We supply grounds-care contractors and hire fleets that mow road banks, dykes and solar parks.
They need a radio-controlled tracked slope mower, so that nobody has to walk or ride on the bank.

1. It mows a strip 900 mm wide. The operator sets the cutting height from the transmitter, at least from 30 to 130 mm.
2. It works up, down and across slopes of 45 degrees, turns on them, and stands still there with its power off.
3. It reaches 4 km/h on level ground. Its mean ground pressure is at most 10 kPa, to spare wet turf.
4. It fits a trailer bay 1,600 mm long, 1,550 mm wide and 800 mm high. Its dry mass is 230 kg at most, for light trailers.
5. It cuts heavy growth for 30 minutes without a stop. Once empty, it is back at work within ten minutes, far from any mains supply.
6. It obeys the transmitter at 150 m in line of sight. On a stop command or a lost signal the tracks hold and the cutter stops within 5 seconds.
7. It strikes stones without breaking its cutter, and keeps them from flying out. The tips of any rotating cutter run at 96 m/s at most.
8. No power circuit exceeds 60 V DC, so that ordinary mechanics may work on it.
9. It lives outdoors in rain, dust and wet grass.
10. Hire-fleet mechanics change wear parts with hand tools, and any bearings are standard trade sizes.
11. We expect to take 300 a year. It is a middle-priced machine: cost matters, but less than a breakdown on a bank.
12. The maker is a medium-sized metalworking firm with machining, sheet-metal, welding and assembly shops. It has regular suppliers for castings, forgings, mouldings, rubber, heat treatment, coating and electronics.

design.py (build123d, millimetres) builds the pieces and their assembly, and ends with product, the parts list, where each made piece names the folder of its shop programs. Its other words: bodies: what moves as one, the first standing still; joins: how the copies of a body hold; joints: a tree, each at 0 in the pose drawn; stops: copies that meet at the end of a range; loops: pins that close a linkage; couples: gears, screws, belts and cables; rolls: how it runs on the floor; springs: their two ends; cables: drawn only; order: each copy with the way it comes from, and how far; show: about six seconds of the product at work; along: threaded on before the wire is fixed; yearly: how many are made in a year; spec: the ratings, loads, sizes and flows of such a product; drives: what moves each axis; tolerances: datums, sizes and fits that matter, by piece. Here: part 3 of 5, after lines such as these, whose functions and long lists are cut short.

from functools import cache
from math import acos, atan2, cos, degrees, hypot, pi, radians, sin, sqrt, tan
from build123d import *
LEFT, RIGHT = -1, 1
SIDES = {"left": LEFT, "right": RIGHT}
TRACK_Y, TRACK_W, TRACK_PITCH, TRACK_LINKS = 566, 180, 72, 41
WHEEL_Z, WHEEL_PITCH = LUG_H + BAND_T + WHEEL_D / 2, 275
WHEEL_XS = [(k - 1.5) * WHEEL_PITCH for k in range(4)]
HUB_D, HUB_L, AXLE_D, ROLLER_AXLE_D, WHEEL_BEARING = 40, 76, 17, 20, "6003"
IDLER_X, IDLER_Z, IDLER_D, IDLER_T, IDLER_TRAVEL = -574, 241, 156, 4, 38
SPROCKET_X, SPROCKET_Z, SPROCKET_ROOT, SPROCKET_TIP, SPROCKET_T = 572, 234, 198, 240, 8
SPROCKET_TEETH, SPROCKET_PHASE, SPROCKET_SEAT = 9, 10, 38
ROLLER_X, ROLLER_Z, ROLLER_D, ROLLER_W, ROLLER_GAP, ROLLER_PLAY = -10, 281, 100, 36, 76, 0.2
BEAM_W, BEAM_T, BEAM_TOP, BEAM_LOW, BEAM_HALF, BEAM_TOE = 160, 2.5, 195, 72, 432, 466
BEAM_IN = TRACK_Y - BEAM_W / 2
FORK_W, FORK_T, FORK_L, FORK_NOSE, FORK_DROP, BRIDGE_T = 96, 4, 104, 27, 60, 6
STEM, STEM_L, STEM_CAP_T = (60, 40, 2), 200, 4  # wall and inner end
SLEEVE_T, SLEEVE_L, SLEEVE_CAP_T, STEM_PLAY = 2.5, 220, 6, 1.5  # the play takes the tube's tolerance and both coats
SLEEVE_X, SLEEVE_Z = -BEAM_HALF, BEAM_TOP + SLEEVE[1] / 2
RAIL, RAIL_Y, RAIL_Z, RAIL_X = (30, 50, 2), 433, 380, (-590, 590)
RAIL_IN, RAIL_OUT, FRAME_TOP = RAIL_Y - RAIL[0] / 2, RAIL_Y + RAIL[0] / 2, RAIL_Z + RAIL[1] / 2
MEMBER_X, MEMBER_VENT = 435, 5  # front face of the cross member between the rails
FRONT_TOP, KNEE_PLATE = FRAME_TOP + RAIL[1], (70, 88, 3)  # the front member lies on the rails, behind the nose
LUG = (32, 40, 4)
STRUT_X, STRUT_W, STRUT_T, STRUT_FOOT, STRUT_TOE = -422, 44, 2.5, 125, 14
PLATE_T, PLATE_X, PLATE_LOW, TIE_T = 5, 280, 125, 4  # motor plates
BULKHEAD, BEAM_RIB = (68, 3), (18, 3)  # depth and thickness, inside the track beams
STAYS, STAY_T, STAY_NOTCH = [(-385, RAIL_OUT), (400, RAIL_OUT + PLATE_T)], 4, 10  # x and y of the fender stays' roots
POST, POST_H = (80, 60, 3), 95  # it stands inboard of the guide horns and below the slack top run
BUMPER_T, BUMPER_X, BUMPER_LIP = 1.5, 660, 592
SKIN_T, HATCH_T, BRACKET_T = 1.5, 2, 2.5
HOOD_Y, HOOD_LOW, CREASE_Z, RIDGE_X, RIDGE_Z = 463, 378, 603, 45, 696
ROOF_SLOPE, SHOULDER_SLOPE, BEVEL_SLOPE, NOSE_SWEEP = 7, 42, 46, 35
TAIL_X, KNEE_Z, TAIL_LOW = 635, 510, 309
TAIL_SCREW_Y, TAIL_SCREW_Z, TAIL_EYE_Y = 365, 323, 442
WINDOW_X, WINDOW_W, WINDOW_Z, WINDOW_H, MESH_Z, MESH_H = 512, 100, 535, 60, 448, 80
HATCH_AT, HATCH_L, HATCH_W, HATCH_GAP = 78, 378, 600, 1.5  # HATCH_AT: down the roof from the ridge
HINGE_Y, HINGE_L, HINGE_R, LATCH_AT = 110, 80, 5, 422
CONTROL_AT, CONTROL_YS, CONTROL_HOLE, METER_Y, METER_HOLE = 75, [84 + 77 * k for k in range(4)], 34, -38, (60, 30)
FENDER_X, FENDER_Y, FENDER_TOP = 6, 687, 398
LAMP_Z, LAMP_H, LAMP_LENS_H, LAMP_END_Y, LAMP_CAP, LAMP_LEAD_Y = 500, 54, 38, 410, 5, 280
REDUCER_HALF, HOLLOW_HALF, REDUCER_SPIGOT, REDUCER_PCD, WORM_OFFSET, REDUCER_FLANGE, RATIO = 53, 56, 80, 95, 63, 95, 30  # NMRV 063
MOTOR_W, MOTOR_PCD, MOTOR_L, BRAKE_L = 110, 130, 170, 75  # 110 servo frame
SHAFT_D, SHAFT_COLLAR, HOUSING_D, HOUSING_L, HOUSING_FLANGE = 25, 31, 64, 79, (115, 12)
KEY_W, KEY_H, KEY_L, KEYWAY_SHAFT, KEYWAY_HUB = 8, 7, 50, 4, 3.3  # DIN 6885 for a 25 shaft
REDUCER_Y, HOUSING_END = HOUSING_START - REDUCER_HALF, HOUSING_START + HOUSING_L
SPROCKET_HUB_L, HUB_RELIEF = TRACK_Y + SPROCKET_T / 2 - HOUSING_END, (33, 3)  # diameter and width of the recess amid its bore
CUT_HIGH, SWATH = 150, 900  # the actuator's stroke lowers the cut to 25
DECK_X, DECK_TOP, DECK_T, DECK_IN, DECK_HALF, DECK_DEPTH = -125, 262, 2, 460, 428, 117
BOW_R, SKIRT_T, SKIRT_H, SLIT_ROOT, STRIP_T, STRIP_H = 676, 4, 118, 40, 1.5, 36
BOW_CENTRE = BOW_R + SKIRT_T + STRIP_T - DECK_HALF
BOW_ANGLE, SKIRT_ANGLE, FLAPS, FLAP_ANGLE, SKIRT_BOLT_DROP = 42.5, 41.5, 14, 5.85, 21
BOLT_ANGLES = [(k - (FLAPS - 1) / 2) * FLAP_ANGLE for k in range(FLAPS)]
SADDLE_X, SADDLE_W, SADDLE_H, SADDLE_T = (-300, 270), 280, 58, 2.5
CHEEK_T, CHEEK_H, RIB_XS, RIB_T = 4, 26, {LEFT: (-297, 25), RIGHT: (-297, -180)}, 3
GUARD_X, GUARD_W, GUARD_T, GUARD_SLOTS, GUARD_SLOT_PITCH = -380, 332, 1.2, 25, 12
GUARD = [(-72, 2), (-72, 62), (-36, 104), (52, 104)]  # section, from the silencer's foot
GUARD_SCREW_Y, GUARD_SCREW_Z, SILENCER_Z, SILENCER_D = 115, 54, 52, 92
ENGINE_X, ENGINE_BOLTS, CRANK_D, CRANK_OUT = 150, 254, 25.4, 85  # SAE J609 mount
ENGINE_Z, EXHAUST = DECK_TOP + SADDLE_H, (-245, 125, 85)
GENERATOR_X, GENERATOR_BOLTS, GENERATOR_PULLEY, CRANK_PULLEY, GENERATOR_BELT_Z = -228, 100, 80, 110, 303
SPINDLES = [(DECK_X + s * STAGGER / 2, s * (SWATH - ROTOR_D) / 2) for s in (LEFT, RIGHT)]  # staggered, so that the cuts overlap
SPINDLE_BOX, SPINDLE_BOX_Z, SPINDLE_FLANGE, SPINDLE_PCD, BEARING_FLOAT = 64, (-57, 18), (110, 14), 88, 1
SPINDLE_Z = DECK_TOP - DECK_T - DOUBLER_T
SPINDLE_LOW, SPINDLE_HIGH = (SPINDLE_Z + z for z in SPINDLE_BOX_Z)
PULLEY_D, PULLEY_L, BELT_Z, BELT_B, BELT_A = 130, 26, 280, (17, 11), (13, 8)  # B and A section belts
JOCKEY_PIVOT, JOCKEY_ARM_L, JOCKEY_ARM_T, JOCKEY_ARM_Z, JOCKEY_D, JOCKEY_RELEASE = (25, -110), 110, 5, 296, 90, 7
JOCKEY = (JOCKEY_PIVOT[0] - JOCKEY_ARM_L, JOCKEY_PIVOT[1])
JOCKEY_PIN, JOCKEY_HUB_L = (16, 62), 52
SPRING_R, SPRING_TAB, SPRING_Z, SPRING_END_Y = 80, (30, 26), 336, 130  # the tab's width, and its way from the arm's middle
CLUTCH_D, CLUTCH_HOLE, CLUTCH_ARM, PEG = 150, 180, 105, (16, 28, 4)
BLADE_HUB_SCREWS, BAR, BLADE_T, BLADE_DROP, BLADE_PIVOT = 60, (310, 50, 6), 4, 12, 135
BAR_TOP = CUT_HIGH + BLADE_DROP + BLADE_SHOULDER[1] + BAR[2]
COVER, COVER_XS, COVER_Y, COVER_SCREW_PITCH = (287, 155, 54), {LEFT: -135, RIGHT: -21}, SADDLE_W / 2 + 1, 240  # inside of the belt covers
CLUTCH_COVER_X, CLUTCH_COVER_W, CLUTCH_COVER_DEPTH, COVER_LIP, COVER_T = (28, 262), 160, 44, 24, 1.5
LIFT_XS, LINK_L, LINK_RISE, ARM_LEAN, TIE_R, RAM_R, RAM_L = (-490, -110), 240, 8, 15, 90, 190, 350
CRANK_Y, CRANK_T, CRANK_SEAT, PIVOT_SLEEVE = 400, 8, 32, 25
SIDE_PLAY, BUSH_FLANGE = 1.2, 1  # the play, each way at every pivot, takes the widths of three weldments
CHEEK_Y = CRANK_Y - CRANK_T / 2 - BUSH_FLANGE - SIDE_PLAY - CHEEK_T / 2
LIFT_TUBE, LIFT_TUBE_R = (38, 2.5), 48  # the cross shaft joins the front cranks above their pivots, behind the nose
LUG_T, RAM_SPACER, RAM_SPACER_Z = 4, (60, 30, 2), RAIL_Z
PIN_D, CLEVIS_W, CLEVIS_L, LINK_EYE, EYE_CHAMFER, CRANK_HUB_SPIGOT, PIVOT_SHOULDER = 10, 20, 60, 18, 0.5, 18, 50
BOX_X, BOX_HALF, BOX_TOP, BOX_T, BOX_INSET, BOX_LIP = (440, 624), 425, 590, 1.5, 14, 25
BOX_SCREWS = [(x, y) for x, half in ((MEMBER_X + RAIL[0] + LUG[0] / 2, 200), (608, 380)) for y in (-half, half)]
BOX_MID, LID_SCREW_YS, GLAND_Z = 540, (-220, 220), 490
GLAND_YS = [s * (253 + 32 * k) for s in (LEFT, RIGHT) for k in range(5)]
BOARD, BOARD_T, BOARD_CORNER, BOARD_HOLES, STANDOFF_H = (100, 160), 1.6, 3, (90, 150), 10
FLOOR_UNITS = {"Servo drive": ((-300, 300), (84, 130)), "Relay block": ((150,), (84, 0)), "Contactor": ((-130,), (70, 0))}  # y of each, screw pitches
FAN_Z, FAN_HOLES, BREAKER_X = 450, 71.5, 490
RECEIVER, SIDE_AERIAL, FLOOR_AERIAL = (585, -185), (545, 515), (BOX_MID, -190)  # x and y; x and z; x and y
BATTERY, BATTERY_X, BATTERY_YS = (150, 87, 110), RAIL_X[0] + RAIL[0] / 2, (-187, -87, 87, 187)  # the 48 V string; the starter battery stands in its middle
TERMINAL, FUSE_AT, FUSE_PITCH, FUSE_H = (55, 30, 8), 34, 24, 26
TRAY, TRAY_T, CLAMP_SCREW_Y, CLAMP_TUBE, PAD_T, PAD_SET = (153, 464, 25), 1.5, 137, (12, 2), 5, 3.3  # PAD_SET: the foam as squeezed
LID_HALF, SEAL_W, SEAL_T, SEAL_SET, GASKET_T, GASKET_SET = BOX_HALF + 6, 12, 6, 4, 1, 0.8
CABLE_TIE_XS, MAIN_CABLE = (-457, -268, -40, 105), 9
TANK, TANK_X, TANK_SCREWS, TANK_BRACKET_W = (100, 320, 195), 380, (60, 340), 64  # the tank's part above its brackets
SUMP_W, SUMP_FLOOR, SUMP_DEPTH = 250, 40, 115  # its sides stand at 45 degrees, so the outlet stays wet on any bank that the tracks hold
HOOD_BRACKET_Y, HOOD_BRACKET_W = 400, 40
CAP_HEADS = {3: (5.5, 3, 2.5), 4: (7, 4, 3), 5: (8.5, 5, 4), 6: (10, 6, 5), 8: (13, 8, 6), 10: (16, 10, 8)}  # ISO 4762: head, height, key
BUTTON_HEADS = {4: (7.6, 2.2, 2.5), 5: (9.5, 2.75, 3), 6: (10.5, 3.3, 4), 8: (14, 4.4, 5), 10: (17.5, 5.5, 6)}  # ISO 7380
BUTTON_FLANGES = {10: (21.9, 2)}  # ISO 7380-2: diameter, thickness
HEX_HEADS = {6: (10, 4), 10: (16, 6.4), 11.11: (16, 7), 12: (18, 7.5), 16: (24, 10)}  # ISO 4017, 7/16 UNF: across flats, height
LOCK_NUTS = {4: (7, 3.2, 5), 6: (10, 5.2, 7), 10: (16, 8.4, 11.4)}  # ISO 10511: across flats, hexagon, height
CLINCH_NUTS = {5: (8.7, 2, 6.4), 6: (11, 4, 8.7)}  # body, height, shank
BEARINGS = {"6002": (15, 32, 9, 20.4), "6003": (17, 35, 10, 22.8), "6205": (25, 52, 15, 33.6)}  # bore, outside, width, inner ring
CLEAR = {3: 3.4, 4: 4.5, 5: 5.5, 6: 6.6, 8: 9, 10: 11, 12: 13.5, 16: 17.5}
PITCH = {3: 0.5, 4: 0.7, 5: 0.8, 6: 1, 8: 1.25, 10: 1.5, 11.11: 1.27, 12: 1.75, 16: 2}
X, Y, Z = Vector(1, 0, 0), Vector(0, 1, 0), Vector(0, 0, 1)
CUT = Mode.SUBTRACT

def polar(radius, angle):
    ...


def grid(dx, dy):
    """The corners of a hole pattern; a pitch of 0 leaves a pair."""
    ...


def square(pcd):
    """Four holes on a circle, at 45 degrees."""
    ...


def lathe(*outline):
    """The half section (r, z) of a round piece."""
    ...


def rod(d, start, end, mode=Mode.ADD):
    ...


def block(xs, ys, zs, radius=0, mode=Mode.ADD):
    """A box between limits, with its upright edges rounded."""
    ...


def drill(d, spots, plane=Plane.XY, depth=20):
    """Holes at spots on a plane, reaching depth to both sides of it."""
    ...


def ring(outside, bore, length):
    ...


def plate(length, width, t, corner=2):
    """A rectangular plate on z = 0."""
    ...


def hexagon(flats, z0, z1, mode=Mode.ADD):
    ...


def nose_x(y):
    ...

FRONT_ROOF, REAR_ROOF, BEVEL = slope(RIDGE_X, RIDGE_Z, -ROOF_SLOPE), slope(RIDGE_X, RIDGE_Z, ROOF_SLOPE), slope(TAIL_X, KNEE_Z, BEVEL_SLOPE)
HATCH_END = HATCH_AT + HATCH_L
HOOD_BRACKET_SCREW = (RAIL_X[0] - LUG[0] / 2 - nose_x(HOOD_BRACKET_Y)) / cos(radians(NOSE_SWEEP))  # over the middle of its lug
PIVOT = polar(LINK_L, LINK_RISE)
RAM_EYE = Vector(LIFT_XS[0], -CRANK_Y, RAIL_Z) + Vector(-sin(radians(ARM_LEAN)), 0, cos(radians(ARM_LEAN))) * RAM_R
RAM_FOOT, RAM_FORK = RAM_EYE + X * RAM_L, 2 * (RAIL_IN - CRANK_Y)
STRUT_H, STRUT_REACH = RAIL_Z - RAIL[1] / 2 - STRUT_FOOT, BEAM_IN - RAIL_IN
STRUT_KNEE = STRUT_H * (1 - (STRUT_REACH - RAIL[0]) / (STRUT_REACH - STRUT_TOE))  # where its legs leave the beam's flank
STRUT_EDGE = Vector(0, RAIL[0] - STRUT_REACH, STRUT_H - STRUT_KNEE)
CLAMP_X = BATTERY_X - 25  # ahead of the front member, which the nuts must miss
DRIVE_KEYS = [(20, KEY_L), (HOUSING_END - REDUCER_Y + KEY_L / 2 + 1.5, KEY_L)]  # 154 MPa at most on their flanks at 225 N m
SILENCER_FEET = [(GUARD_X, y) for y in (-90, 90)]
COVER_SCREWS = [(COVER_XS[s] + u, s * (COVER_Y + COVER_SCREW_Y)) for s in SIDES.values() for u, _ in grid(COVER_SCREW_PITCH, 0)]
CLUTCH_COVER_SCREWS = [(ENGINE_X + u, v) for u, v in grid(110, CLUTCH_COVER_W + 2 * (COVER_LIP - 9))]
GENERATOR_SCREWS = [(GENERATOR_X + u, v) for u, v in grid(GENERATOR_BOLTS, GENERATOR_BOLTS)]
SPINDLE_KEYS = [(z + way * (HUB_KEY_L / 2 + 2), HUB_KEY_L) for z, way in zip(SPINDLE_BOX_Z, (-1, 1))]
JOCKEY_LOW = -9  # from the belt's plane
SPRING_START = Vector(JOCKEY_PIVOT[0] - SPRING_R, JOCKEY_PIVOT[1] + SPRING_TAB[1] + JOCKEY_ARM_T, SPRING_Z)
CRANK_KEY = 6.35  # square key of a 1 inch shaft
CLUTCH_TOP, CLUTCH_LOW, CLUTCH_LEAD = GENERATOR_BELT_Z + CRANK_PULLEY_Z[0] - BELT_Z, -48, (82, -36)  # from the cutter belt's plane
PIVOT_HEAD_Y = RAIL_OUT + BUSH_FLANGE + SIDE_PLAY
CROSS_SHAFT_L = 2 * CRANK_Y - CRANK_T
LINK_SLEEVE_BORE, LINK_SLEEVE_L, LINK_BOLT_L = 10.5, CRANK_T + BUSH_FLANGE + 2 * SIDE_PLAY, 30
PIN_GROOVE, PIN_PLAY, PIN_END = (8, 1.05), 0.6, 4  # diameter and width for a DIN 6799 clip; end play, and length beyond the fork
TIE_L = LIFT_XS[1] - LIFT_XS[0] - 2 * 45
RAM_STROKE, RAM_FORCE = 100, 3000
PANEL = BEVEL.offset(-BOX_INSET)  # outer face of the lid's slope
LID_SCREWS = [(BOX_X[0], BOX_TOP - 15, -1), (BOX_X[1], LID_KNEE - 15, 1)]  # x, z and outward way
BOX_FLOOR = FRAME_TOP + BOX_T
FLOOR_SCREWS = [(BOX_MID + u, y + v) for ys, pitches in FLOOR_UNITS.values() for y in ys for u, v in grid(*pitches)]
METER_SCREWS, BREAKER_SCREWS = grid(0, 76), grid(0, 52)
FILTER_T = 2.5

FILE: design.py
@cache
def make_battery_pad():
    """Under the clamp; it takes up the batteries' spread in height."""
    with BuildPart() as pad:
        add(plate(30, TRAY[1] - 20, PAD_T))
        drill(CLAMP_TUBE[0] + 1, grid(0, 2 * CLAMP_SCREW_Y))
    return pad.part


@cache
def make_cable_tie():
    """Round a rail and the cables on it; z runs along the rail."""
    width, height, band_t = RAIL[0], RAIL[1] + MAIN_CABLE + 0.6, 1.3
    with BuildPart() as tie:
        with BuildSketch():
            with Locations((0, (height - RAIL[1]) / 2)):
                RectangleRounded(width + 2 * band_t, height + 2 * band_t, 3.5 + band_t)
                RectangleRounded(width, height, 3.5, mode=CUT)
        extrude(amount=2.4, both=True)
    return tie.part


TANK_OUTLET = (0, -30, -SUMP_DEPTH - 9)


def tank_body(wall):
    """The tank, wall inside its skin; z = 0 is the underside of its shoulders."""
    length, width, height = TANK
    half = [(SUMP_FLOOR / 2, -SUMP_DEPTH), (SUMP_W / 2, (SUMP_W - SUMP_FLOOR) / 2 - SUMP_DEPTH), (SUMP_W / 2, 0), (width / 2, 0), (width / 2, height)]
    with BuildPart() as body:
        with BuildSketch(Plane.YZ) as section:
            Polygon(*half, *((-y, z) for y, z in half[::-1]), align=None)
            if wall:
                offset(amount=-wall, kind=Kind.INTERSECTION)
            fillet(section.vertices().group_by(Axis.Y)[-1], 16 - wall)
        extrude(amount=length / 2 - wall, both=True)
    return body.part


@cache
def make_fuel_tank():
    """It holds 6 L under 1 L of air, and the outlet lies in the middle of its sump. The filler stands under the hatch."""
    height, (_, _, outlet_z) = TANK[2], TANK_OUTLET
    with BuildPart() as tank:
        add(tank_body(0))
        block((-42, 42), (-TANK_SCREWS[1] / 2 - 10, TANK_SCREWS[1] / 2 + 10), (0, 6), 6)
        revolve(lathe((0, height - 2), (22, height - 2), (22, height + 12), (30, height + 12), (30, height + 32), (26, height + 36), (0, height + 36)), Axis.Z)
        rod(16, (0, 0, -SUMP_DEPTH), (0, 0, outlet_z - 7))  # tap and filter
        rod(8, (0, 0, outlet_z), TANK_OUTLET)
        add(tank_body(3), mode=CUT)
        drill(CLEAR[6], grid(*TANK_SCREWS), depth=6)
    return tank.part


@cache
def make_lamp_plug():
    with BuildPart() as plug:
        block((-9, 9), (-11, 11), (-24, 24), 3)
        block((-12, -8), (-4, 4), (-10, 10))
    return plug.part


# ---------------------------------------------------------------- standard parts


def shank(d, length):
    revolve(lathe((0, 0), (d / 2, 0), (d / 2, 0.6 - length), (d / 2 - 0.6, -length), (0, -length)), Axis.Z)


@cache
def make_cap_screw(d, length):
    head, height, key = CAP_HEADS[d]
    with BuildPart() as screw:
        shank(d, length)
        revolve(lathe((0, 0), (head / 2, 0), (head / 2, 0.9 * height), (head / 2 - 0.1 * height, height), (0, height)), Axis.Z)
        hexagon(key, 0.45 * height, height, CUT)
    return screw.part


@cache
def make_button_screw(d, length):
    head, height, key = BUTTON_HEADS[d]
    with BuildPart() as screw:
        shank(d, length)
        revolve(lathe((0, 0), (head / 2, 0), (head / 2, 0.15 * height), (0.42 * head, 0.6 * height), (0.25 * head, height), (0, height)), Axis.Z)
        hexagon(key, 0.4 * height, height, CUT)
    return screw.part


@cache
def make_flanged_button_screw(d, length):
    flange_d, flange_t = BUTTON_FLANGES[d]
    with BuildPart() as screw:
        add(make_button_screw(d, length))
        rod(flange_d, (0, 0, 0), (0, 0, flange_t))
    return screw.part


@cache
def make_hex_bolt(d, length):
    flats, height = HEX_HEADS[d]
    with BuildPart() as bolt:
        shank(d, length)
        hexagon(flats, 0, height)
    return bolt.part


@cache
def make_shoulder_screw(shoulder, length):
    """ISO 7379, with an M12 end."""
    head, height, key, d, thread = 24, 11, 8, 12, 18
    with BuildPart() as screw:
        shank(d, length + thread)
        rod(shoulder - 0.03, (0, 0, 0), (0, 0, -length))
        rod(head, (0, 0, 0), (0, 0, height))
        hexagon(key, 0.45 * height, height, CUT)
    return screw.part


@cache
def make_nut(d, flats, height):
    with BuildPart() as nut:
        hexagon(flats, 0, height)
        drill(d, [(0, 0)])
    return nut.part


@cache
def make_lock_nut(d):
    flats, body, height = LOCK_NUTS[d]
    with BuildPart() as nut:
        hexagon(flats, 0, body)
        rod(flats - 1, (0, 0, body), (0, 0, height))
        drill(d, [(0, 0)])
    return nut.part


@cache
def make_clinch_nut(d):
    body, height, pilot = CLINCH_NUTS[d]
    with BuildPart() as nut:
        revolve(lathe((d / 2, -0.9), (pilot / 2, -0.9), (pilot / 2, 0), (body / 2, 0), (body / 2, height), (d / 2, height)), Axis.Z)
    return nut.part


@cache
def make_washer(bore, outside, t):
    return ring(outside, bore, t)


@cache
def make_inner_ring(name):
    bore, _, width, land = BEARINGS[name]
    with BuildPart() as inner:
        add(ring(land, bore, width))
        add(Pos(0, 0, width / 3) * ring(land + 3, bore, width / 3))
    return inner.part


@cache
def make_outer_ring(name):
    _, outside, width, land = BEARINGS[name]
    with BuildPart() as outer:
        add(ring(outside, land + 0.1, width))
        rod(land + 3.1, (0, 0, width / 3 - 0.05), (0, 0, 2 * width / 3 + 0.05), CUT)
    return outer.part


@cache
def make_bush(bore, length):
    """A flanged polymer bush; z = 0 is the underside of its flange. It is 0.08 tight in its reamed seat, and its flange is shut in."""
    with BuildPart() as bush:
        revolve(lathe((bore / 2 + 0.02, 1), (bore / 2 + 4, 1), (bore / 2 + 4, 0), (bore / 2 + 1.04, 0), (bore / 2 + 1.04, 1 - length), (bore / 2 + 0.02, 1 - length)), Axis.Z)
    return bush.part


@cache
def make_key(length, width=KEY_W, height=KEY_H):
    """A parallel key along z, standing on x = 0."""
    with BuildPart() as key:
        with BuildSketch(Plane.YZ):
            SlotOverall(length, width, rotation=90)
        extrude(amount=height)
    return key.part


@cache
def make_pin_clip():
    with BuildPart() as clip:
        with BuildSketch():
            Circle(8)
            Circle(PIN_GROOVE[0] / 2, mode=CUT)
            Polygon((0, -3.3), (9, -3.6), (9, 3.6), (0, 3.3), align=None, mode=CUT)
        extrude(amount=1)
    return clip.part


# ---------------------------------------------------------------- layout, in the order of assembly

places, bodies, joins = {}, {"chassis": []}, []
joints, stops, loops, couples, drives = [], [], [], [], []


def put(piece, body, at, way=Z, travel=60, **more):
    """Sets copies of a piece on a body, and gives the step that brings them in."""
    names = []
    for place in at if isinstance(at, list) else [at]:
        places.setdefault(piece, []).append(Location(place) if isinstance(place, Plane) else place)
        names.append(f"{piece}-{len(places[piece])}")
    bodies.setdefault(body, []).extend(names)
    return {"put": names, **(more or {"from": list(way), "travel": travel})}


def fasten(piece, body, plane, spots=((0, 0),), travel=40):
    """Screws, nuts or washers at spots on a plane; they come in along its normal."""
    return put(piece, body, [Location(plane) * Pos(u, v) for u, v in spots], plane.z_dir, travel)


def together(*steps):
    return {**steps[0], "put": [name for step in steps for name in step["put"]]}


def group(name, steps, way=Z, travel=60):
    return [{"group": name, "steps": steps}, {"put": ["@" + name], "from": list(way), "travel": travel}]


def last(piece, back=0):
    return f"{piece}-{len(places[piece]) - back}"


def join(how, step, *others):
    """Joins each copy of a step to the others, and hands the step on."""
    joins.extend([name, other, how] for name in step["put"] for other in others)
    return step


def hinge(name, parent, at, axis=-Y, **more):
    joints.append({"name": name, "type": "hinge", "on": parent, "moves": name, "at": list(at), "axis": list(axis), **more})


def facing(x, y, z, way, x_dir=None):
    return Plane((x, y, z), x_dir=x_dir or (Y if abs(way.X) > 0.9 else X), z_dir=way)


def sideways(x, y, z):
    """For a plate that stands along the machine: its own y points up."""
    return facing(x, y, z, -Y)


def turned_for(side):
    return Rot(0, 0, 0 if side == RIGHT else 180)


def bearing(name, size, inner_body, outer_body, face):
    """A bearing that goes in until it is flush with a face."""
    seat = face.offset(-BEARINGS[size][2])
    return together(put(f"{name} outer ring", outer_body, seat, face.z_dir, 90), put(f"{name} inner ring", inner_body, seat))


def clinched(piece, d, plane, spots, body="chassis"):
    return join("press", fasten(f"Clinch nut M{d}", body, plane, spots, 10), last(piece))


def strut(side):
    place = Pos(STRUT_X, side * RAIL_IN, STRUT_FOOT) * turned_for(side)
    web = place * Location(facing(*(Vector(0, STRUT_REACH, STRUT_KNEE) + STRUT_EDGE / 2), X.cross(STRUT_EDGE).normalized()))
    return [put("Strut", "chassis", place), join("weld", put("Strut web", "chassis", web, Y * side), last("Strut"))]

def weld_frame():
    c = "chassis"
    steps = [put("Cross member", c, sideways(MEMBER_X + RAIL[0] / 2, RAIL_IN, RAIL_Z))]
    for name, s in SIDES.items():
        rail = [put("Rail", c, facing(RAIL_X[0], s * RAIL_Y, RAIL_Z, X)),
                join("weld", put("Pivot sleeve", c, [sideways(x, s * RAIL_Y, RAIL_Z) for x in LIFT_XS], Y * s), last("Rail"))]
        steps += group(f"{name} rail", rail, Y * s)
        joins.append([last("Rail"), "Cross member-1", "weld"])
    steps.append(join("weld", put("Front member", c, sideways(BATTERY_X, RAIL_OUT, RAIL_Z + RAIL[1])), "Rail-1", "Rail-2"))
    for k, s in enumerate(SIDES.values(), 1):
        corner = facing(RAIL_X[0] - KNEE_PLATE[2] / 2, s * (RAIL_OUT - 1), FRAME_TOP - RAIL[1] + 1, X * -s, Y * -s)
        steps.append(join("weld", put("Knee plate", c, corner, -X), f"Rail-{k}", "Front member-1"))
    steps += group("bumper", [put("Bumper", c, Pos()),
                              clinched("Bumper", 6, facing(0, 0, FRAME_TOP - BUMPER_T, -Z), BOX_SCREWS[2:]),
                              clinched("Bumper", 6, facing(TAIL_X - BUMPER_T, 0, TAIL_SCREW_Z, -X), grid(2 * TAIL_SCREW_Y, 0))], X, 80)
    for name, s in SIDES.items():
        rail = f"Rail-{1 + (s == RIGHT)}"
        steps += [join("weld", put("Motor plate", c, sideways(SPROCKET_X, s * (RAIL_OUT + PLATE_T / 2), SPROCKET_Z), Y * s), rail, "Bumper-1"),
                  *group(f"{name} strut", strut(s), -Z)]
        joins.append([last("Strut"), rail, "weld"])
        beam = [put("Track beam", c, Pos(0, s * TRACK_Y, WHEEL_Z))]
        beam += [join("weld", put(piece, c, facing(x, s * TRACK_Y, BEAM_TOP - BEAM_T - depth / 2, X), -Z, 140), last("Track beam"))
                 for piece, x, (depth, _) in (("Beam bulkhead", PLATE_X, BULKHEAD), ("Beam rib", SLEEVE_X + 2, BEAM_RIB))]
        end = (SLEEVE_X + SLEEVE_L, s * TRACK_Y, SLEEVE_Z)
        cap = [fasten("Sleeve cap", c, facing(*end, X)), join("weld", fasten("Tension nut", c, facing(*end, -X)), last("Sleeve cap"))]
        sleeve = [put("Tension sleeve", c, Pos(SLEEVE_X, s * TRACK_Y, SLEEVE_Z)), *group(f"{name} sleeve cap", cap, X)]
        joins.append([last("Sleeve cap"), last("Tension sleeve"), "weld"])
        beam += group(f"{name} sleeve", sleeve)
        joins.append([last("Tension sleeve"), last("Track beam"), "weld"])
        beam += [join("weld", put("Roller post", c, Pos(ROLLER_X, s * TRACK_Y, BEAM_TOP)), last("Track beam")),
                 join("weld", put("Roller axle", c, sideways(ROLLER_X, s * TRACK_Y, ROLLER_Z)), last("Roller post"))]
        steps += group(f"{name} beam", beam, Y * s)
        joins.append([last("Track beam"), last("Strut"), "weld"])
        post_x, plate_out = PLATE_X + POST[0] / 2, RAIL_OUT + PLATE_T
        steps += [join("weld", put("Beam post", c, Pos(post_x, s * (plate_out + POST[1] / 2), BEAM_TOP), Y * s, 140), last("Track beam"), last("Motor plate")),
                  join("weld", put("Beam tie", c, Pos(post_x, s * (plate_out + BEAM_IN) / 2, PLATE_LOW + 6), -Z, 80), last("Track beam"), last("Motor plate"))]
        steps += [join("weld", put("Fender stay", c, facing(x, s * y, FENDER_TOP, X * s, Y * s), Y * s), root) for (x, y), root in zip(STAYS, (rail, last("Motor plate")))]
    steps += group("battery tray", [put("Battery tray", c, Pos(BATTERY_X, 0, FRONT_TOP + TRAY_T)),
                                    clinched("Battery tray", 6, facing(CLAMP_X, 0, FRONT_TOP, -Z), grid(0, 2 * CLAMP_SCREW_Y))])
    joins.append(["Battery tray-1", "Front member-1", "weld"])
    for name, s in SIDES.items():
        top = facing(TANK_X, s * TANK_SCREWS[1] / 2, FRAME_TOP, Z)
        bracket = [put("Tank bracket", c, top), clinched("Tank bracket", 6, facing(*top.origin, -Z).offset(TRAY_T), grid(TANK_SCREWS[0], 0))]
        steps += group(f"{name} tank bracket", bracket)
        joins.append([last("Tank bracket"), "Cross member-1", "weld"])
    steps += [join("weld", put("Ram lug", c, sideways(RAM_FOOT.X, LUG_T / 2 - RAIL_IN, RAM_FOOT.Z), Y), "Rail-1"),
              join("weld", put("Ram spacer", c, facing(RAM_FOOT.X, LUG_T - RAIL_IN, RAM_SPACER_Z, Y), Y), "Ram lug-1"),
              join("weld", put("Ram lug", c, sideways(RAM_FOOT.X, RAM_FORK - LUG_T / 2 - RAIL_IN, RAM_FOOT.Z), Y), "Ram spacer-1"),
              join("weld", put("Frame lug", c, [Pos(x, y, FRONT_TOP - LUG[2]) for x, y in HOOD_SCREWS], -X), "Front member-1")]
    for x, y in BOX_SCREWS[:2]:
        lug = [put("Frame lug", c, Pos(x, y, FRAME_TOP - LUG[2])), clinched("Frame lug", 6, facing(x, y, FRAME_TOP - LUG[2], -Z), [(0, 0)])]
        steps += group(last("Frame lug").lower(), lug, X, 40)
        joins.append([last("Frame lug"), "Cross member-1", "weld"])
    for s in SIDES.values():
        for face, way in ((RAIL_OUT, s), (RAIL_IN, -s)):
            step = put("Pivot bush", c, [facing(x, s * face, RAIL_Z, Y * way) for x in LIFT_XS], Y * way, 20)
            joins.extend([bush, f"Pivot sleeve-{k + 1 + 2 * (s == RIGHT)}", "press"] for k, bush in enumerate(step["put"]))
            steps.append(step)
    return steps


def hood_bracket_place(side):
    return Pos(nose_x(HOOD_BRACKET_Y), side * HOOD_BRACKET_Y, FRONT_TOP) * Rot(0, 0, -side * NOSE_SWEEP)


HOOD_SCREWS = [tuple((hood_bracket_place(s) * Pos(HOOD_BRACKET_SCREW, 0)).position)[:2] for s in SIDES.values()]


def axle_set(kind, body, carrier, x, y, z):
    """Two bearings in the hub just laid, the axle through them and a spacer on each end."""
    steps = []
    for way in (Y, -Y):
        steps.append(bearing("Wheel bearing", WHEEL_BEARING, carrier, body, facing(x, y, z, way).offset(HUB_L / 2)))
        joins.append([last("Wheel bearing outer ring"), last("Wheel hub"), "press"])
    steps.insert(1, fasten("Hub spacer", carrier, facing(x, y, z, -Y).offset(BEARINGS[WHEEL_BEARING][2] - HUB_L / 2), travel=80))
    steps.append(put(f"{kind} axle", carrier, sideways(x, y, z), Y, 170))
    return steps + [fasten(f"{kind} spacer", carrier, facing(x, y, z, way).offset(HUB_L / 2 + 0.1), travel=50) for way in (Y, -Y)]


def axle_screws(body, xs, y, z, width):
    steps = []
    for way in (Y, -Y):
        face = facing(0, y, z, way).offset(width / 2)
        steps += [fasten("Axle washer", body, face, [(x, 0) for x in xs], 10), fasten("Axle screw, thread lock", body, face.offset(2.5), [(x, 0) for x in xs], 25)]
    return steps


def running_gear(name, s):
    y, steps, runners = s * TRACK_Y, [], []
    for k, x in enumerate(WHEEL_XS, 1):
        body = f"{name} road wheel {k}"
        wheel = [put("Wheel hub", body, sideways(x, y, WHEEL_Z)),
                 join("weld", fasten("Road wheel half", body, facing(x, y, WHEEL_Z, Y)), last("Wheel hub")),
                 join("weld", fasten("Road wheel half", body, facing(x, y, WHEEL_Z, -Y)), last("Wheel hub"), last("Road wheel half", 1))]
        steps += group(body, wheel + axle_set("Wheel", body, "chassis", x, y, WHEEL_Z), -Z, 120)
        hinge(body, "chassis", (x, y, WHEEL_Z))
        runners.append((body, last("Road wheel half")))
    steps += axle_screws("chassis", WHEEL_XS, y, WHEEL_Z, BEAM_W)

    for which, way in (("outer", Y * s), ("inner", Y * -s)):
        body, middle = f"{name} {which} roller", facing(ROLLER_X, y, ROLLER_Z, way).offset(ROLLER_GAP / 2 + ROLLER_W / 2)
        roller = [fasten("Top roller", body, middle)]
        for face in (middle, facing(*middle.origin, -way)):
            roller.append(bearing("Roller bearing", "6002", "chassis", body, face.offset(ROLLER_W / 2)))
            joins.append([last("Roller bearing outer ring"), last("Top roller"), "press"])
        steps += [*group(body, roller, way, 45), fasten("Roller washer", "chassis", middle.offset(ROLLER_W / 2 + ROLLER_PLAY), travel=10),
                  fasten("Roller screw, thread lock", "chassis", middle.offset(ROLLER_W / 2 + ROLLER_PLAY + 1.6), travel=20)]
        hinge(body, "chassis", middle.origin)
        runners.append((body, last("Top roller")))

    fork, idler, screw = f"{name} idler fork", f"{name} idler", f"{name} tension screw"
    stem = facing(IDLER_X + FORK_L, y, SLEEVE_Z, X)
    carrier = [put("Fork bridge", fork, facing(IDLER_X + FORK_L - BRIDGE_T, y, IDLER_Z + (FORK_NOSE - FORK_DROP) / 2, X)),
               join("weld", put("Fork cheek", fork, [sideways(IDLER_X, y + way * (FORK_W - FORK_T) / 2, IDLER_Z) for way in (1, -1)], -X, 20), last("Fork bridge")),
               join("weld", fasten("Fork stem", fork, stem), last("Fork bridge")), join("weld", fasten("Stem cap", fork, stem.offset(STEM_L)), last("Fork stem"))]
    wheel = [put("Wheel hub", idler, sideways(IDLER_X, y, IDLER_Z)),
             *(join("weld", put("Idler disc", idler, sideways(IDLER_X, y + way * (HUB_L / 2 - 1 - IDLER_T / 2) + IDLER_T / 2, IDLER_Z), Y * way), last("Wheel hub")) for way in (1, -1))]
    carrier += group(idler, wheel + axle_set("Idler", idler, fork, IDLER_X, y, IDLER_Z), -X, 120) + axle_screws(fork, [IDLER_X], y, IDLER_Z, FORK_W)
    tip, turns = stem.offset(STEM_L + STEM_CAP_T), 360 * IDLER_TRAVEL / PITCH[16]
    steps += group(fork, carrier, -X, STEM_L)
    steps += group(screw, [fasten("Tension screw", screw, tip.offset(TENSION_SCREW_L)),
                           put("Tension locknut", screw, facing(SLEEVE_X + SLEEVE_L + SLEEVE_CAP_T, y, SLEEVE_Z, X), -X, 80)], X, 68)
    joints.extend([{"name": fork, "type": "slide", "on": "chassis", "moves": fork, "at": list(stem.origin), "axis": list(X), "range": [0, IDLER_TRAVEL],
                    "after": {screw: turns}, "holds_by": "load"},  # the screw's tip holds it against the track's pull
                   {"name": screw, "type": "screw", "on": "chassis", "moves": screw, "at": list(tip.origin), "axis": list(X), "pitch": PITCH[16],
                    "range": [0, 360 * SCREW_OUT / PITCH[16]], "comes_out": True, "holds_by": [last("Tension locknut"), f"Sleeve cap-{1 + (s == RIGHT)}"]}])
    hinge(idler, fork, (IDLER_X, y, IDLER_Z))
    return steps, runners + [(idler, last("Idler disc"))]


TENSION_SCREW_L, SCREW_OUT, PEAK_TORQUE = 140, 62, 225


def track_drive(name, s, runners):
    c, body, rotor, out = "chassis", f"{name} sprocket", f"{name} motor rotor", Y * s
    axis = facing(SPROCKET_X, s * REDUCER_Y, SPROCKET_Z, out)
    motor = facing(SPROCKET_X - REDUCER_FLANGE, s * REDUCER_Y, SPROCKET_Z + WORM_OFFSET, -X, -out)
    unit = [together(put("Reducer case", c, sideways(*axis.origin)), put("Reducer wheel", body, axis), put("Reducer worm", rotor, motor)),
            together(put("Track motor", c, motor, -X), put("Track motor rotor", rotor, motor)),
            fasten("Flange screw, thread lock", c, motor.offset(12), square(MOTOR_PCD))]
    plate_face, end = facing(SPROCKET_X, s * (RAIL_OUT + PLATE_T), SPROCKET_Z, out), facing(SPROCKET_X, s * HOUSING_END, SPROCKET_Z, out)
    steps = [put("Axle housing", c, end.offset(-HOUSING_L), -out, 90), *group(f"{name} gearmotor", unit, -out, 160), fasten("Reducer screw, thread lock", c, plate_face, square(REDUCER_PCD))]
    key_at = lambda k: Location(axis) * Pos(SHAFT_D / 2 - KEYWAY_SHAFT, 0, DRIVE_KEYS[k][0])
    steps += group(f"{name} drive shaft", [put("Drive shaft", body, axis), put("Parallel key", body, key_at(0), X, 12)], out, 190)
    steps += [bearing("Shaft bearing", "6205", body, c, end), put("Parallel key", body, key_at(1), X, 12)]
    joins.append([last("Shaft bearing outer ring"), last("Axle housing"), "press"])
    wheel = [fasten("Sprocket hub", body, end), join("weld", put("Sprocket", body, Location(sideways(SPROCKET_X, s * TRACK_Y, SPROCKET_Z)) * Rot(0, 0, SPROCKET_PHASE), out), last("Sprocket hub"))]
    steps += group(body, wheel, out, 45)
    for face in (end.offset(SPROCKET_HUB_L), facing(*axis.origin, -out).offset(HOLLOW_HALF)):
        steps += [fasten("End washer", body, face, travel=10), fasten("End bolt", body, face.offset(4), travel=30)]
    steps.append(put("Track", c, sideways(0, s * TRACK_Y, 0), in_place="wound"))  # endless: it is levered over the wheels with the idler run back
    hinge(body, c, (SPROCKET_X, s * TRACK_Y, SPROCKET_Z))
    hinge(rotor, c, motor.origin, -X)
    couples.append({"follows": rotor, "drive": body, "ratio": RATIO, "between": [last("Reducer worm"), last("Reducer wheel")], "unit": True})
    couples.extend({"follows": runner, "drive": body, "between": [copy, last("Sprocket")], "belt": last("Track")} for runner, copy in runners)
    # 4.8 N m rated and 10 at the drive's 80 A limit, through 30:1 at 75%; a 45 degree slope asks 96 N m. 3.9 km/h at rated torque, 4.5 on the level
    drives.append({"joint": body, "by": [last("Track motor"), last("Track motor rotor")], "rated": 108, "peak": PEAK_TORQUE, "speed": 3500 * 6 / RATIO, "brake": True})
    return steps


def bow_place(way):
    return Pos(DECK_X - way * BOW_CENTRE, 0, DECK_TOP) * turned_for(way)


def cutter(name, x, y, angle):
    """The steps that fit a spindle, and those that hang its blades on."""
    body, up = f"{name} spindle", Plane((x, y, 0), x_dir=(*polar(1, angle), 0), z_dir=Z)
    down = Plane((x, y, 0), x_dir=up.x_dir, z_dir=-Z)
    unit = [put("Spindle housing", "deck", Pos(x, y, SPINDLE_Z)), bearing("Shaft bearing", "6205", body, "deck", up.offset(SPINDLE_HIGH))]
    joins.append([last("Shaft bearing outer ring"), last("Spindle housing"), "press"])
    unit += [put("Spindle", body, up.offset(SPINDLE_Z), -Z, 110), bearing("Shaft bearing", "6205", body, "deck", down.offset(-SPINDLE_LOW)),
             put("Hub key", body, [Location(up) * Pos(SHAFT_D / 2 - KEYWAY_SHAFT, 0, SPINDLE_Z + z) for z, _ in SPINDLE_KEYS], up.x_dir, 12)]
    top = up.offset(SPINDLE_HIGH + PULLEY_L)
    steps = [*group(body, unit, -Z, 110), fasten("Housing screw, thread lock", "deck", facing(x, y, DECK_TOP, Z), square(SPINDLE_PCD)),
             put("Spindle pulley", body, up.offset(BELT_Z), Z, 60), fasten("End washer", body, top, travel=10), fasten("End bolt", body, top.offset(4), travel=30)]
    hinge(body, "deck", (x, y, BELT_Z), -Z)
    couples.append({"follows": body, "drive": "crankshaft", "between": [last("Spindle pulley"), "Clutch rotor-1"], "belt": "Cutter belt-1"})

    pivots, under_bar = grid(2 * BLADE_PIVOT, 0), down.offset(BAR[2] - BAR_TOP)
    rotor = [put("Blade bar", body, up.offset(BAR_TOP - BAR[2]))]
    for k in (1, 2):
        blade, place = f"{name} blade {k}", Location(up.offset(CUT_HIGH)) * Rot(0, 0, 180 * k)
        rotor.append(put("Blade", blade, place, -Z))
        hinge(blade, body, (place * Pos(BLADE_PIVOT, 0, BLADE_DROP + BLADE_T / 2)).position, Z, holds_by="load")  # 3.6 kN of centrifugal pull holds it out
    rotor += [fasten("Blade bolt", body, under_bar, pivots), fasten("Blade nut", body, up.offset(BAR_TOP), pivots),
              put("Blade hub", body, up.offset(BAR_TOP)), fasten("Hub screw, thread lock", body, under_bar, grid(BLADE_HUB_SCREWS, 0))]
    return steps, [*group(f"{name} blades", rotor, -Z), fasten("End washer", body, under_bar), fasten("Blade centre bolt", body, under_bar.offset(4))]


def jockey():
    """The sprung arm, which is swung in through the saddle's window."""
    arm, hub = "jockey arm", facing(*JOCKEY_PIVOT, DECK_TOP + BUSH_FLANGE + JOCKEY_HUB_L / 2, Z)
    parts = [put("Jockey hub", arm, hub), join("weld", put("Jockey arm", arm, Pos(*JOCKEY_PIVOT, JOCKEY_ARM_Z)), "Jockey hub-1"),
             *(join("press", fasten("Pivot bush", arm, facing(*hub.origin, way).offset(JOCKEY_HUB_L / 2), travel=20), "Jockey hub-1") for way in (Z, -Z)),
             together(put("Jockey post", arm, Pos(*JOCKEY, BELT_Z), -Z), put("Jockey pulley", "jockey pulley", Pos(*JOCKEY, BELT_Z))),
             fasten("Jockey bolt", arm, facing(*JOCKEY, BELT_Z + JOCKEY_LOW, -Z), travel=50), fasten("Pivot nut", arm, facing(*JOCKEY, JOCKEY_ARM_Z + JOCKEY_ARM_T, Z), travel=20)]
    under = facing(*JOCKEY_PIVOT, DECK_TOP - DECK_T, -Z)
    hinge(arm, "deck", hub.origin, -Z, range=[-JOCKEY_RELEASE, 0])
    hinge("jockey pulley", arm, (*JOCKEY, BELT_Z), -Z)
    stops.extend([{"joint": arm, "at": 0, "between": ["Jockey pulley-1", "Cutter belt-1"]}, {"joint": arm, "at": -JOCKEY_RELEASE, "between": ["Jockey arm-1", "Engine saddle-1"]}])
    return [{"group": arm, "steps": parts}, {"put": ["@" + arm], "turn": {"at": [*JOCKEY, BELT_Z], "axis": list(Z), "angle": 80}, "path": [[10, 55, 0], [0, 0, 90]]},
            put("Jockey pin", "deck", Pos(*JOCKEY_PIVOT, DECK_TOP), Z, 70), fasten("Axle washer", "deck", under, travel=10), fasten("Axle screw, thread lock", "deck", under.offset(2.5), travel=25)]


def build_deck():
    d, under = "deck", facing(0, 0, DECK_TOP - DECK_T, -Z)
    from_below = lambda spots: [(x, -y) for x, y in spots]
    steps = [put("Deck plate", d, Pos(DECK_X, 0, DECK_TOP)), clinched("Deck plate", 6, Plane.XY.offset(DECK_TOP), CLUTCH_COVER_SCREWS, d), clinched("Deck plate", 6, under, from_below(COVER_SCREWS), d),
             join("weld", put("Deck bow", d, [bow_place(way) for way in (-1, 1)], -Z, 130), "Deck plate-1"),
             join("weld", fasten("Spindle doubler", d, under, from_below(SPINDLES), 130), "Deck plate-1"),
             join("weld", put("Deck stiffener", d, sideways(0, LEFT * (SADDLE_W - SADDLE_T) / 2, under.origin.Z), -Z, 130), "Deck plate-1", "Spindle doubler-1"),
             join("weld", put("Clutch peg", d, facing(ENGINE_X - CLUTCH_ARM - PEG[2] / 2, 0, under.origin.Z, X), -Z), "Deck plate-1"),
             *group("saddle", [put("Engine saddle", d, Pos(0, 0, ENGINE_Z)), clinched("Engine saddle", 6, facing(0, 0, ENGINE_Z - SADDLE_T, -Z), GENERATOR_SCREWS, d),
                               join("weld", put("Frame lug", d, facing(SPRING_START.X, SPRING_END_Y, SPRING_Z, Y, Z)), "Engine saddle-1")])]
    joins.append(["Engine saddle-1", "Deck plate-1", "weld"])
    for s in SIDES.values():
        steps += [join("weld", put("Deck cheek", d, sideways(0, s * CHEEK_Y, DECK_TOP)), "Deck plate-1"),
                  join("weld", put("Deck rib", d, [facing(x, s * SADDLE_W / 2, DECK_TOP, X * s, Y * s) for x in RIB_XS[s]]), "Deck plate-1", "Engine saddle-1", last("Deck cheek")),
                  join("weld", put("Ear rib", d, facing(LIFT_XS[1] + PIVOT[0], s * SADDLE_W / 2, DECK_TOP, X * s, Y * s)), "Deck plate-1", "Engine saddle-1", last("Deck cheek"))]
    for way in (-1, 1):
        steps += [put("Skirt", d, bow_place(way), X * way), put("Skirt strip", d, bow_place(way), X * way)]
        for angle in BOLT_ANGLES:
            centre, out = bow_place(way).position - Z * SKIRT_BOLT_DROP, Vector(*polar(way, angle))
            face = facing(*centre, out, Z).offset(BOW_R + SKIRT_T + STRIP_T)
            steps += [fasten("Plain washer", d, face, travel=10), fasten("Skirt bolt", d, face.offset(1.6), travel=25),
                      fasten("Skirt nut", d, facing(*centre, -out, Z).offset(DECK_T - BOW_R), travel=15)]
    steps += jockey()
    blades = []
    for name, (x, y), angle in zip(SIDES, SPINDLES, (150, 60)):
        spindle, rotor = cutter(name, x, y, angle)
        steps, blades = steps + spindle, blades + rotor

    crank, shaft = "crankshaft", Pos(ENGINE_X, 0, ENGINE_Z)
    crank_end = facing(ENGINE_X, 0, BELT_Z + CLUTCH_LOW, -Z)
    steps += [together(put("Generator", d, Pos(GENERATOR_X, 0, ENGINE_Z)), put("Generator rotor", "generator rotor", Pos(GENERATOR_X, 0, ENGINE_Z))),
              fasten("Plain washer", d, facing(0, 0, ENGINE_Z + 8, Z), GENERATOR_SCREWS), fasten("Generator screw, thread lock", d, facing(0, 0, ENGINE_Z + 8 + 1.6, Z), GENERATOR_SCREWS),
              *group("engine", [together(put("Engine", d, shaft), put("Crankshaft", crank, shaft)),
                                put("Crank key", crank, shaft * Pos(CRANK_D / 2 - CRANK_KEY / 2, 0, -CRANK_OUT / 2 - 2), X, 10)], Z, 120),
              fasten("Engine screw, thread lock", d, facing(ENGINE_X, 0, ENGINE_Z - SADDLE_T, -Z), square(ENGINE_BOLTS), 90),
              put("Crank pulley", crank, Pos(ENGINE_X, 0, GENERATOR_BELT_Z), -Z, 90),
              put("Generator belt", d, Pos(0, 0, GENERATOR_BELT_Z), in_place="wound"),  # endless: laid on with the generator slid back
              together(put("Clutch field", d, Pos(ENGINE_X, 0, BELT_Z), -Z, 70), put("Clutch rotor", crank, Pos(ENGINE_X, 0, BELT_Z))),
              fasten("Clutch washer", crank, crank_end), fasten("Crank bolt", crank, crank_end.offset(4), travel=45),
              put("Cutter belt", d, Pos(0, 0, BELT_Z), in_place="wound"),  # endless: led through the saddle's windows and under the clutch
              put("Jockey spring", d, facing(*SPRING_START, Y), path=[[0, 0, 18], [-80, 0, 0], [0, 0, 20]]),
              put("Clutch cover", d, Pos(0, 0, under.origin.Z), -Z, 100), fasten("Cover screw, thread lock", d, under.offset(COVER_T), from_below(CLUTCH_COVER_SCREWS))]
    for s, x in COVER_XS.items():
        steps.append(put("Belt cover", d, Pos(x, s * COVER_Y, DECK_TOP) * turned_for(s), path=[[0, s * 15, 0], [0, 0, COVER[2]], [-300 - x, 0, 0], [0, 0, 60]]))
    steps.append(fasten("Cover screw, thread lock", d, facing(0, 0, DECK_TOP + COVER_T, Z), COVER_SCREWS))
    for name, x in ((crank, ENGINE_X), ("generator rotor", GENERATOR_X)):
        hinge(name, d, (x, 0, ENGINE_Z), -Z)  # clockwise from above
    couples.extend([{"follows": "generator rotor", "drive": crank, "between": ["Generator rotor-1", "Crank pulley-1"], "belt": "Generator belt-1"},
                    {"follows": "jockey pulley", "drive": crank, "between": ["Jockey pulley-1", "Clutch rotor-1"], "belt": "Cutter belt-1", "crossed": True}])
    drives.append({"joint": crank, "by": ["Engine-1", "Crankshaft-1"], "rated": 48, "peak": 56, "speed": 3600 * 6})

    can = Pos(GUARD_X, 0, DECK_TOP)
    ports = facing(ENGINE_X + EXHAUST[0] - 8, 0, ENGINE_Z + EXHAUST[2], -X)
    steps.append(put("Silencer", d, can, Z, 30))
    for face, spots in ((ports, [(s * EXHAUST[1] + y, 0) for s in SIDES.values() for y in (-26, 26)]), (under, from_below(SILENCER_FEET))):  # too hot for thread lock
        steps += [fasten("Exhaust lock washer", d, face, spots, 10), fasten("Exhaust screw", d, face.offset(2.5), spots, 22)]
    guard = [put("Silencer guard", d, can), *(join("weld", put(piece, d, sideways(GUARD_X, s * (GUARD_W - GUARD_T) / 2, DECK_TOP), Y * s), "Silencer guard-1")
                                              for piece, s in (("Guard pipe end", LEFT), ("Guard end", RIGHT)))]
    steps += group("guard", guard, Z, 120)
    for face in (facing(GUARD_X + GUARD[0][0] - GUARD_T, 0, DECK_TOP + GUARD_SCREW_Z, -X), facing(GUARD_X, 0, DECK_TOP + GUARD[-1][1] + GUARD_T, Z, Y)):
        spots = grid(2 * GUARD_SCREW_Y, 0)
        steps += [fasten("Guard lock washer", d, face, spots, 10), fasten("Guard screw", d, face.offset(1.8), spots)]
    return steps + blades


def bell_crank(piece, body, x, s):
    steps = [put(piece, body, sideways(x, s * CRANK_Y, RAIL_Z))]
    return steps + [join("weld", fasten("Crank hub", body, facing(x, s * CRANK_Y, RAIL_Z, Y * s)), last(piece))]


def link_pivot(body, crank, x, s):
    """A bush in the link's eye, on a sleeve that a bolt clamps to the deck's ear. Its low flanged head keeps the link on, and passes the rail when the deck hangs aside on a bank."""
    eye = facing(x + PIVOT[0], s * CRANK_Y, RAIL_Z + PIVOT[1], Y * s)
    inward, ear = facing(*eye.origin, Y * -s), eye.offset(CHEEK_Y + CHEEK_T / 2 - CRANK_Y)
    bush = join("press", fasten("Link bush", body, inward.offset(CRANK_T / 2), travel=15), crank)
    return bush, [fasten("Link sleeve", "deck", ear, travel=20), fasten("Link bolt", "deck", ear.offset(LINK_SLEEVE_L)),
                  fasten("Pivot nut", "deck", inward.offset(CRANK_Y - CHEEK_Y + CHEEK_T / 2), travel=20)]


def pinned(body, at, pin="Clevis pin", fork=CLEVIS_W):
    face = facing(*at, Y, -Z).offset(-fork / 2)
    return [put(pin, body, face, -Y, fork + 10), put("Pin clip", body, face.offset(fork + PIN_PLAY + 0.025), Z, 20)]


def hang_deck(deck):
    front, rear = LIFT_XS
    lean, rise = polar(LIFT_TUBE_R, 90 + ARM_LEAN)
    shaft, bushes, pivots = [put("Cross shaft", "lift shaft", sideways(front + lean, CROSS_SHAFT_L / 2, RAIL_Z + rise))], [], []
    for (name, s), piece in zip(SIDES.items(), ("Lift crank", "Bell crank")):
        shaft += group(f"{name} front crank", bell_crank(piece, "lift shaft", front, s), Y * s)
        joins.append([last(piece), "Cross shaft-1", "weld"])
        bush, pivot = link_pivot("lift shaft", last(piece), front, s)
        bushes, pivots = bushes + [bush], pivots + pivot
    deck += group("lift shaft", shaft + bushes, Z, 60) + pivots
    hinge("lift shaft", "chassis", (front, 0, RAIL_Z))
    hinge("deck", "lift shaft", (front + PIVOT[0], 0, RAIL_Z + PIVOT[1]))

    arm, ties = Vector(-sin(radians(ARM_LEAN)), 0, cos(radians(ARM_LEAN))) * TIE_R, []
    for name, s in SIDES.items():
        body, tie = f"{name} bell crank", f"{name} tie rod"
        lever = bell_crank("Bell crank", body, rear, s)
        bush, pivot = link_pivot(body, last("Bell crank"), rear, s)
        deck += group(body, lever + [bush], Y * s, 30) + pivot
        pins = [Vector(x, s * CRANK_Y, RAIL_Z) + arm for x in LIFT_XS]
        parts = [put("Tie rod", tie, facing(*((pins[0] + pins[1]) / 2), X).offset(TIE_L / 2))]
        for pin, way in zip(pins, (X, -X)):
            parts += [put("Tie rod nut", tie, facing(*pin, way).offset(CLEVIS_L), -way, 30), put("Clevis", tie, Plane(pin, x_dir=way, z_dir=Z), -way, 25)]
        ties += group(tie, parts, Z, 140) + [step for pin in pins for step in pinned(tie, pin)]
        hinge(body, "chassis", (rear, s * CRANK_Y, RAIL_Z))
        hinge(tie, "lift shaft", pins[0])
        loops.extend([{"between": [tie, body], "at": list(pins[1]), "axis": list(Y)},
                      {"between": [body, "deck"], "at": [rear + PIVOT[0], s * CRANK_Y, RAIL_Z + PIVOT[1]], "axis": list(Y)}])

    steps = group("deck", deck, -Z, 680)
    for name, s in SIDES.items():
        for x, body in zip(LIFT_XS, ("lift shaft", f"{name} bell crank")):
            steps.append(fasten("Pivot screw", body, facing(x, s * PIVOT_HEAD_Y, RAIL_Z, Y * s), travel=70))
    steps += [*ties, together(put("Lift actuator", "actuator", Pos(RAM_FOOT), Z, 100), put("Lift actuator rod", "deck lift", Pos(RAM_EYE))),
              *pinned("chassis", RAM_FOOT, "Actuator pin", RAM_FORK), *pinned("deck lift", RAM_EYE)]
    hinge("actuator", "chassis", RAM_FOOT)
    joints.append({"name": "deck lift", "type": "slide", "on": "actuator", "moves": "deck lift", "at": list(RAM_EYE), "axis": list(-X), "range": [-RAM_STROKE, 0]})
    loops.append({"between": ["deck lift", "lift shaft"], "at": list(RAM_EYE), "axis": list(Y)})
    drives.append({"joint": "deck lift", "by": ["Lift actuator-1", "Lift actuator rod-1"], "rated": RAM_FORCE, "peak": RAM_FORCE, "speed": 8, "brake": True})  # the brake is its self-locking lead screw
    return steps

def fit_electrics():
    c, under = "chassis", facing(0, 0, FRAME_TOP, -Z)
    box = [put("Box tub", c, Pos())]
    box += [clinched("Box tub", 5, facing(x - way * BOX_T, 0, z, X * -way), [(y, 0) for y in LID_SCREW_YS]) for x, z, way in LID_SCREWS]
    box.append(join("press", put("Standoff", c, [Pos(BOX_MID + u, v, FRAME_TOP) for u, v in grid(*BOARD_HOLES)], -Z, 15), "Box tub-1"))
    box += [join("weld", put(f"Box end {name}", c, sideways(0, s * (BOX_HALF - BOX_T / 2), 0), Y * s), "Box tub-1") for name, s in SIDES.items()]
    left, right = facing(0, BOX_T - BOX_HALF, 0, -Y), facing(WINDOW_X, BOX_HALF - BOX_T, FAN_Z, -Y)
    box.append(fasten("Fan", c, right, travel=30))
    for s in SIDES.values():
        wall = facing(WINDOW_X, s * BOX_HALF, FAN_Z, Y * s)
        box += [fasten("Vent filter", c, wall), fasten("Filter screw, nylon patch", c, wall.offset(FILTER_T), grid(FAN_HOLES, FAN_HOLES))]
    box.append(fasten("Filter nut", c, facing(WINDOW_X, BOX_T - BOX_HALF, FAN_Z, Y), grid(FAN_HOLES, FAN_HOLES), 15))
    box += [put(piece, c, [Pos(BOX_MID, y, BOX_FLOOR) for y in ys], Z, 200) for piece, (ys, _) in FLOOR_UNITS.items()]
    box += [put("Main breaker", c, Location(left) * Pos(BREAKER_X, WINDOW_Z), Y, 40), fasten("Unit screw, nylon patch", c, left.offset(BOX_T), [(BREAKER_X + u, WINDOW_Z + v) for u, v in BREAKER_SCREWS]),
            join("glue", put("Receiver", c, Pos(*RECEIVER, BOX_FLOOR), Z, 200), "Box tub-1")]  # on foam tape
    for piece, wall in (("Side aerial", sideways(SIDE_AERIAL[0], -BOX_HALF, SIDE_AERIAL[1])), ("Floor aerial", facing(*FLOOR_AERIAL, FRAME_TOP, -Z))):
        box += [fasten(piece, c, wall, travel=15), fasten("Aerial nut, thread lock", c, facing(*wall.origin, -wall.z_dir).offset(BOX_T), travel=15)]
    box += [fasten("Unit screw, nylon patch", c, under, [(x, -y) for x, y in FLOOR_SCREWS]), put("Control board", c, Pos(BOX_MID, 0, FRAME_TOP + STANDOFF_H), Z, 200),
            fasten("Board screw, nylon patch", c, facing(BOX_MID, 0, FRAME_TOP + STANDOFF_H + BOARD_T, Z), grid(*BOARD_HOLES))]
    front, glands = facing(BOX_X[0], 0, GLAND_Z, -X), [(y, 0) for y in GLAND_YS]
    steps = [*group("control box", box, Z, 170), fasten("Box screw, thread lock", c, facing(0, 0, BOX_FLOOR, Z), BOX_SCREWS),
             fasten("Gland gasket", c, front.offset((GASKET_SET - GASKET_T) / 2), glands, 10), fasten("Cable gland", c, front.offset(GASKET_SET), glands, 20),
             fasten("Gland nut", c, facing(BOX_X[0] + BOX_T, 0, GLAND_Z, X), glands, 15)]

    inside = Plane(PANEL.offset(-BOX_T).origin, x_dir=PANEL.x_dir, z_dir=-PANEL.z_dir)
    lid = [put("Box lid", c, Pos()), join("glue", put("Lid seal", c, Pos(), -Z, 130), "Box lid-1"),
           put("Battery meter", c, Location(PANEL.offset(-BOX_T)) * Pos(-CONTROL_AT, METER_Y), inside.z_dir, 15),
           fasten("Unit screw, nylon patch", c, PANEL, [(u - CONTROL_AT, v + METER_Y) for u, v in METER_SCREWS])]
    lid.append(fasten("Panel gasket", c, PANEL.offset((GASKET_SET - GASKET_T) / 2), [(-CONTROL_AT, y) for y in CONTROL_YS], 10))
    lid += [fasten(piece, c, PANEL.offset(GASKET_SET), [(-CONTROL_AT, y)], 50) for piece, y in zip(("Power button", "Start button", "Ready lamp", "Fault lamp"), CONTROL_YS)]
    lid.append(fasten("Panel nut", c, inside, [(-CONTROL_AT, -y) for y in CONTROL_YS], 45))
    steps += group("box lid", lid, Z, 130)
    steps += [fasten("Lid screw, thread lock", c, facing(x + way * BOX_T, 0, z, X * way), [(y, 0) for y in LID_SCREW_YS], 15) for x, z, way in LID_SCREWS]

    floor = FRONT_TOP + TRAY_T
    clamp, posts = facing(CLAMP_X, 0, floor + BATTERY[2] + PAD_SET, Z), facing(BATTERY_X + TERMINAL[0], 0, floor + BATTERY[2] + TERMINAL[2], Z)
    steps += [put("Battery", c, [Pos(BATTERY_X, y, floor) for y in BATTERY_YS[::3] + (0,)]), put("Battery", c, [Pos(BATTERY_X, y, floor) for y in BATTERY_YS[1:3]], Z, 130),
              fasten("Clamp spacer", c, facing(CLAMP_X, 0, floor, Z), grid(0, 2 * CLAMP_SCREW_Y), 130),
              *group("battery clamp", [fasten("Battery clamp", c, clamp), join("glue", put("Battery pad", c, clamp.offset(-PAD_T), -Z), "Battery clamp-1")]),
              fasten("Clamp screw, thread lock", c, clamp.offset(TRAY_T), grid(0, 2 * CLAMP_SCREW_Y), 130),
              *(fasten(piece, c, posts, [(0, y)]) for piece, y in FUSED_POSTS.items()), fasten("Terminal screw, nylon patch", c, posts.offset(3), [(0, y) for y in FUSED_POSTS.values()]),
              *(join("tie", put("Cable tie", c, [facing(x, s * RAIL_Y, RAIL_Z, X) for x in CABLE_TIE_XS], in_place="tied"), f"Rail-{1 + (s == RIGHT)}") for s in SIDES.values()),
              put("Fuel tank", c, Pos(TANK_X, 0, FRAME_TOP), Z, 380), fasten("Box screw, thread lock", c, facing(TANK_X, 0, FRAME_TOP + 6, Z), grid(*TANK_SCREWS)),
              put("Lamp plug", c, LAMP_PLUG, -X, 30)]
    return steps


FUSED_POSTS = {"Traction fuses": BATTERY_YS[0] - TERMINAL[1], "Auxiliary fuse": TERMINAL[1]}  # y of both plus posts
LAMP_PLUG = Pos(-440, 280, 334) * Rot(-20, -12, 0)


def fit_hood():
    c = "chassis"
    hood = [put("Hood top", c, Pos()), join("weld", put("Hood nose", c, Pos(), -X), "Hood top-1")]
    for name, s in SIDES.items():
        wall = [put(f"Hood side {name}", c, Pos()), join("weld", fasten("Side mesh", c, facing(WINDOW_X, s * HOOD_Y, MESH_Z, Y * -s)), f"Hood side {name}-1"),
                join("weld", put("Fender", c, Pos(FENDER_X, s * (HOOD_Y + SKIN_T), FENDER_TOP) * turned_for(s), Y * s), f"Hood side {name}-1")]
        bracket = [put("Hood bracket", c, hood_bracket_place(s))]
        bracket.append(clinched("Hood bracket", 6, Plane(hood_bracket_place(s)).offset(BRACKET_T), [(HOOD_BRACKET_SCREW, 0)]))
        hood += group(f"{name} hood side", wall, Y * s) + group(f"{name} hood bracket", bracket, -Z)
        joins.extend([[f"Hood side {name}-1", "Hood top-1", "weld"], [f"Hood side {name}-1", "Hood nose-1", "weld"], [last("Hood bracket"), "Hood nose-1", "weld"]])
    roof, up = Location(REAR_ROOF), REAR_ROOF.z_dir
    pins = [roof * Pos(HATCH_AT - HATCH_GAP / 2, y, SKIN_T + HINGE_R) for y in (-HINGE_Y, HINGE_Y)]
    latch = Plane(roof * Pos(LATCH_AT, 0, 0))
    under = Plane(latch.origin, x_dir=latch.x_dir, z_dir=-up)
    hood += [join("weld", put("Hatch ledge", c, [roof * Pos(HATCH_END - 0.5, y, 0) for y in (-160, 160)], -up), "Hood top-1"), put("Hatch", "hatch", roof * Pos(HATCH_AT, 0, 0), up),
             together(join("weld", put("Hatch hinge leaf", c, pins, up), "Hood top-1"), join("weld", put("Hatch hinge flap", "hatch", pins), "Hatch-1")),
             together(put("Latch barrel", "hatch", latch, up), put("Latch handle", "latch", latch)), fasten("Latch nut, thread lock", "hatch", under),
             put("Latch cam", "latch", latch, -up), fasten("Unit screw, nylon patch", "latch", under.offset(11.1)),
             together(join("glue", put("Light bar", c, Pos(0, 0, LAMP_Z), -X), "Hood nose-1"), join("glue", put("Light bar diffuser", c, Pos(0, 0, LAMP_Z)), "Light bar-1"))]  # on foam tape; bar and diffuser are one extrusion
    # Shut, the latch holds the hatch; open, it lies on the roof. In between the hinges' 5 N m hold its 2 N m
    hinge("hatch", c, pins[0].position, range=[0, HATCH_SWING], after={"latch": 90}, holds_by=["Hatch hinge leaf-1", "Hatch hinge flap-1"])
    hinge("latch", "hatch", latch.origin, up, range=[0, 90], holds_by=["Latch barrel-1", "Latch handle-1"])
    stops.extend([{"joint": "hatch", "at": 0, "between": ["Hatch-1", "Hatch ledge-1"]}, {"joint": "hatch", "at": HATCH_SWING, "between": ["Hatch-1", "Hood top-1"]}])
    tail, lugs = facing(TAIL_X + SKIN_T, 0, TAIL_SCREW_Z, X), facing(0, 0, FRONT_TOP - LUG[2], -Z)
    spots = grid(2 * TAIL_SCREW_Y, 0)
    return [*group("hood", hood, Z, 330), fasten("Roller washer", c, tail, spots, 10), fasten("Hood screw, thread lock", c, tail.offset(1.6), spots, 20),
            fasten("Nose washer", c, lugs, HOOD_SCREWS, 10), fasten("Nose screw, thread lock", c, lugs.offset(3), HOOD_SCREWS, 20)]


HATCH_SWING = 187

order = weld_frame()
for name, s in SIDES.items():
    gear, runners = running_gear(name, s)
    order += gear + track_drive(name, s, runners)
order += hang_deck(build_deck()) + fit_electrics() + fit_hood()
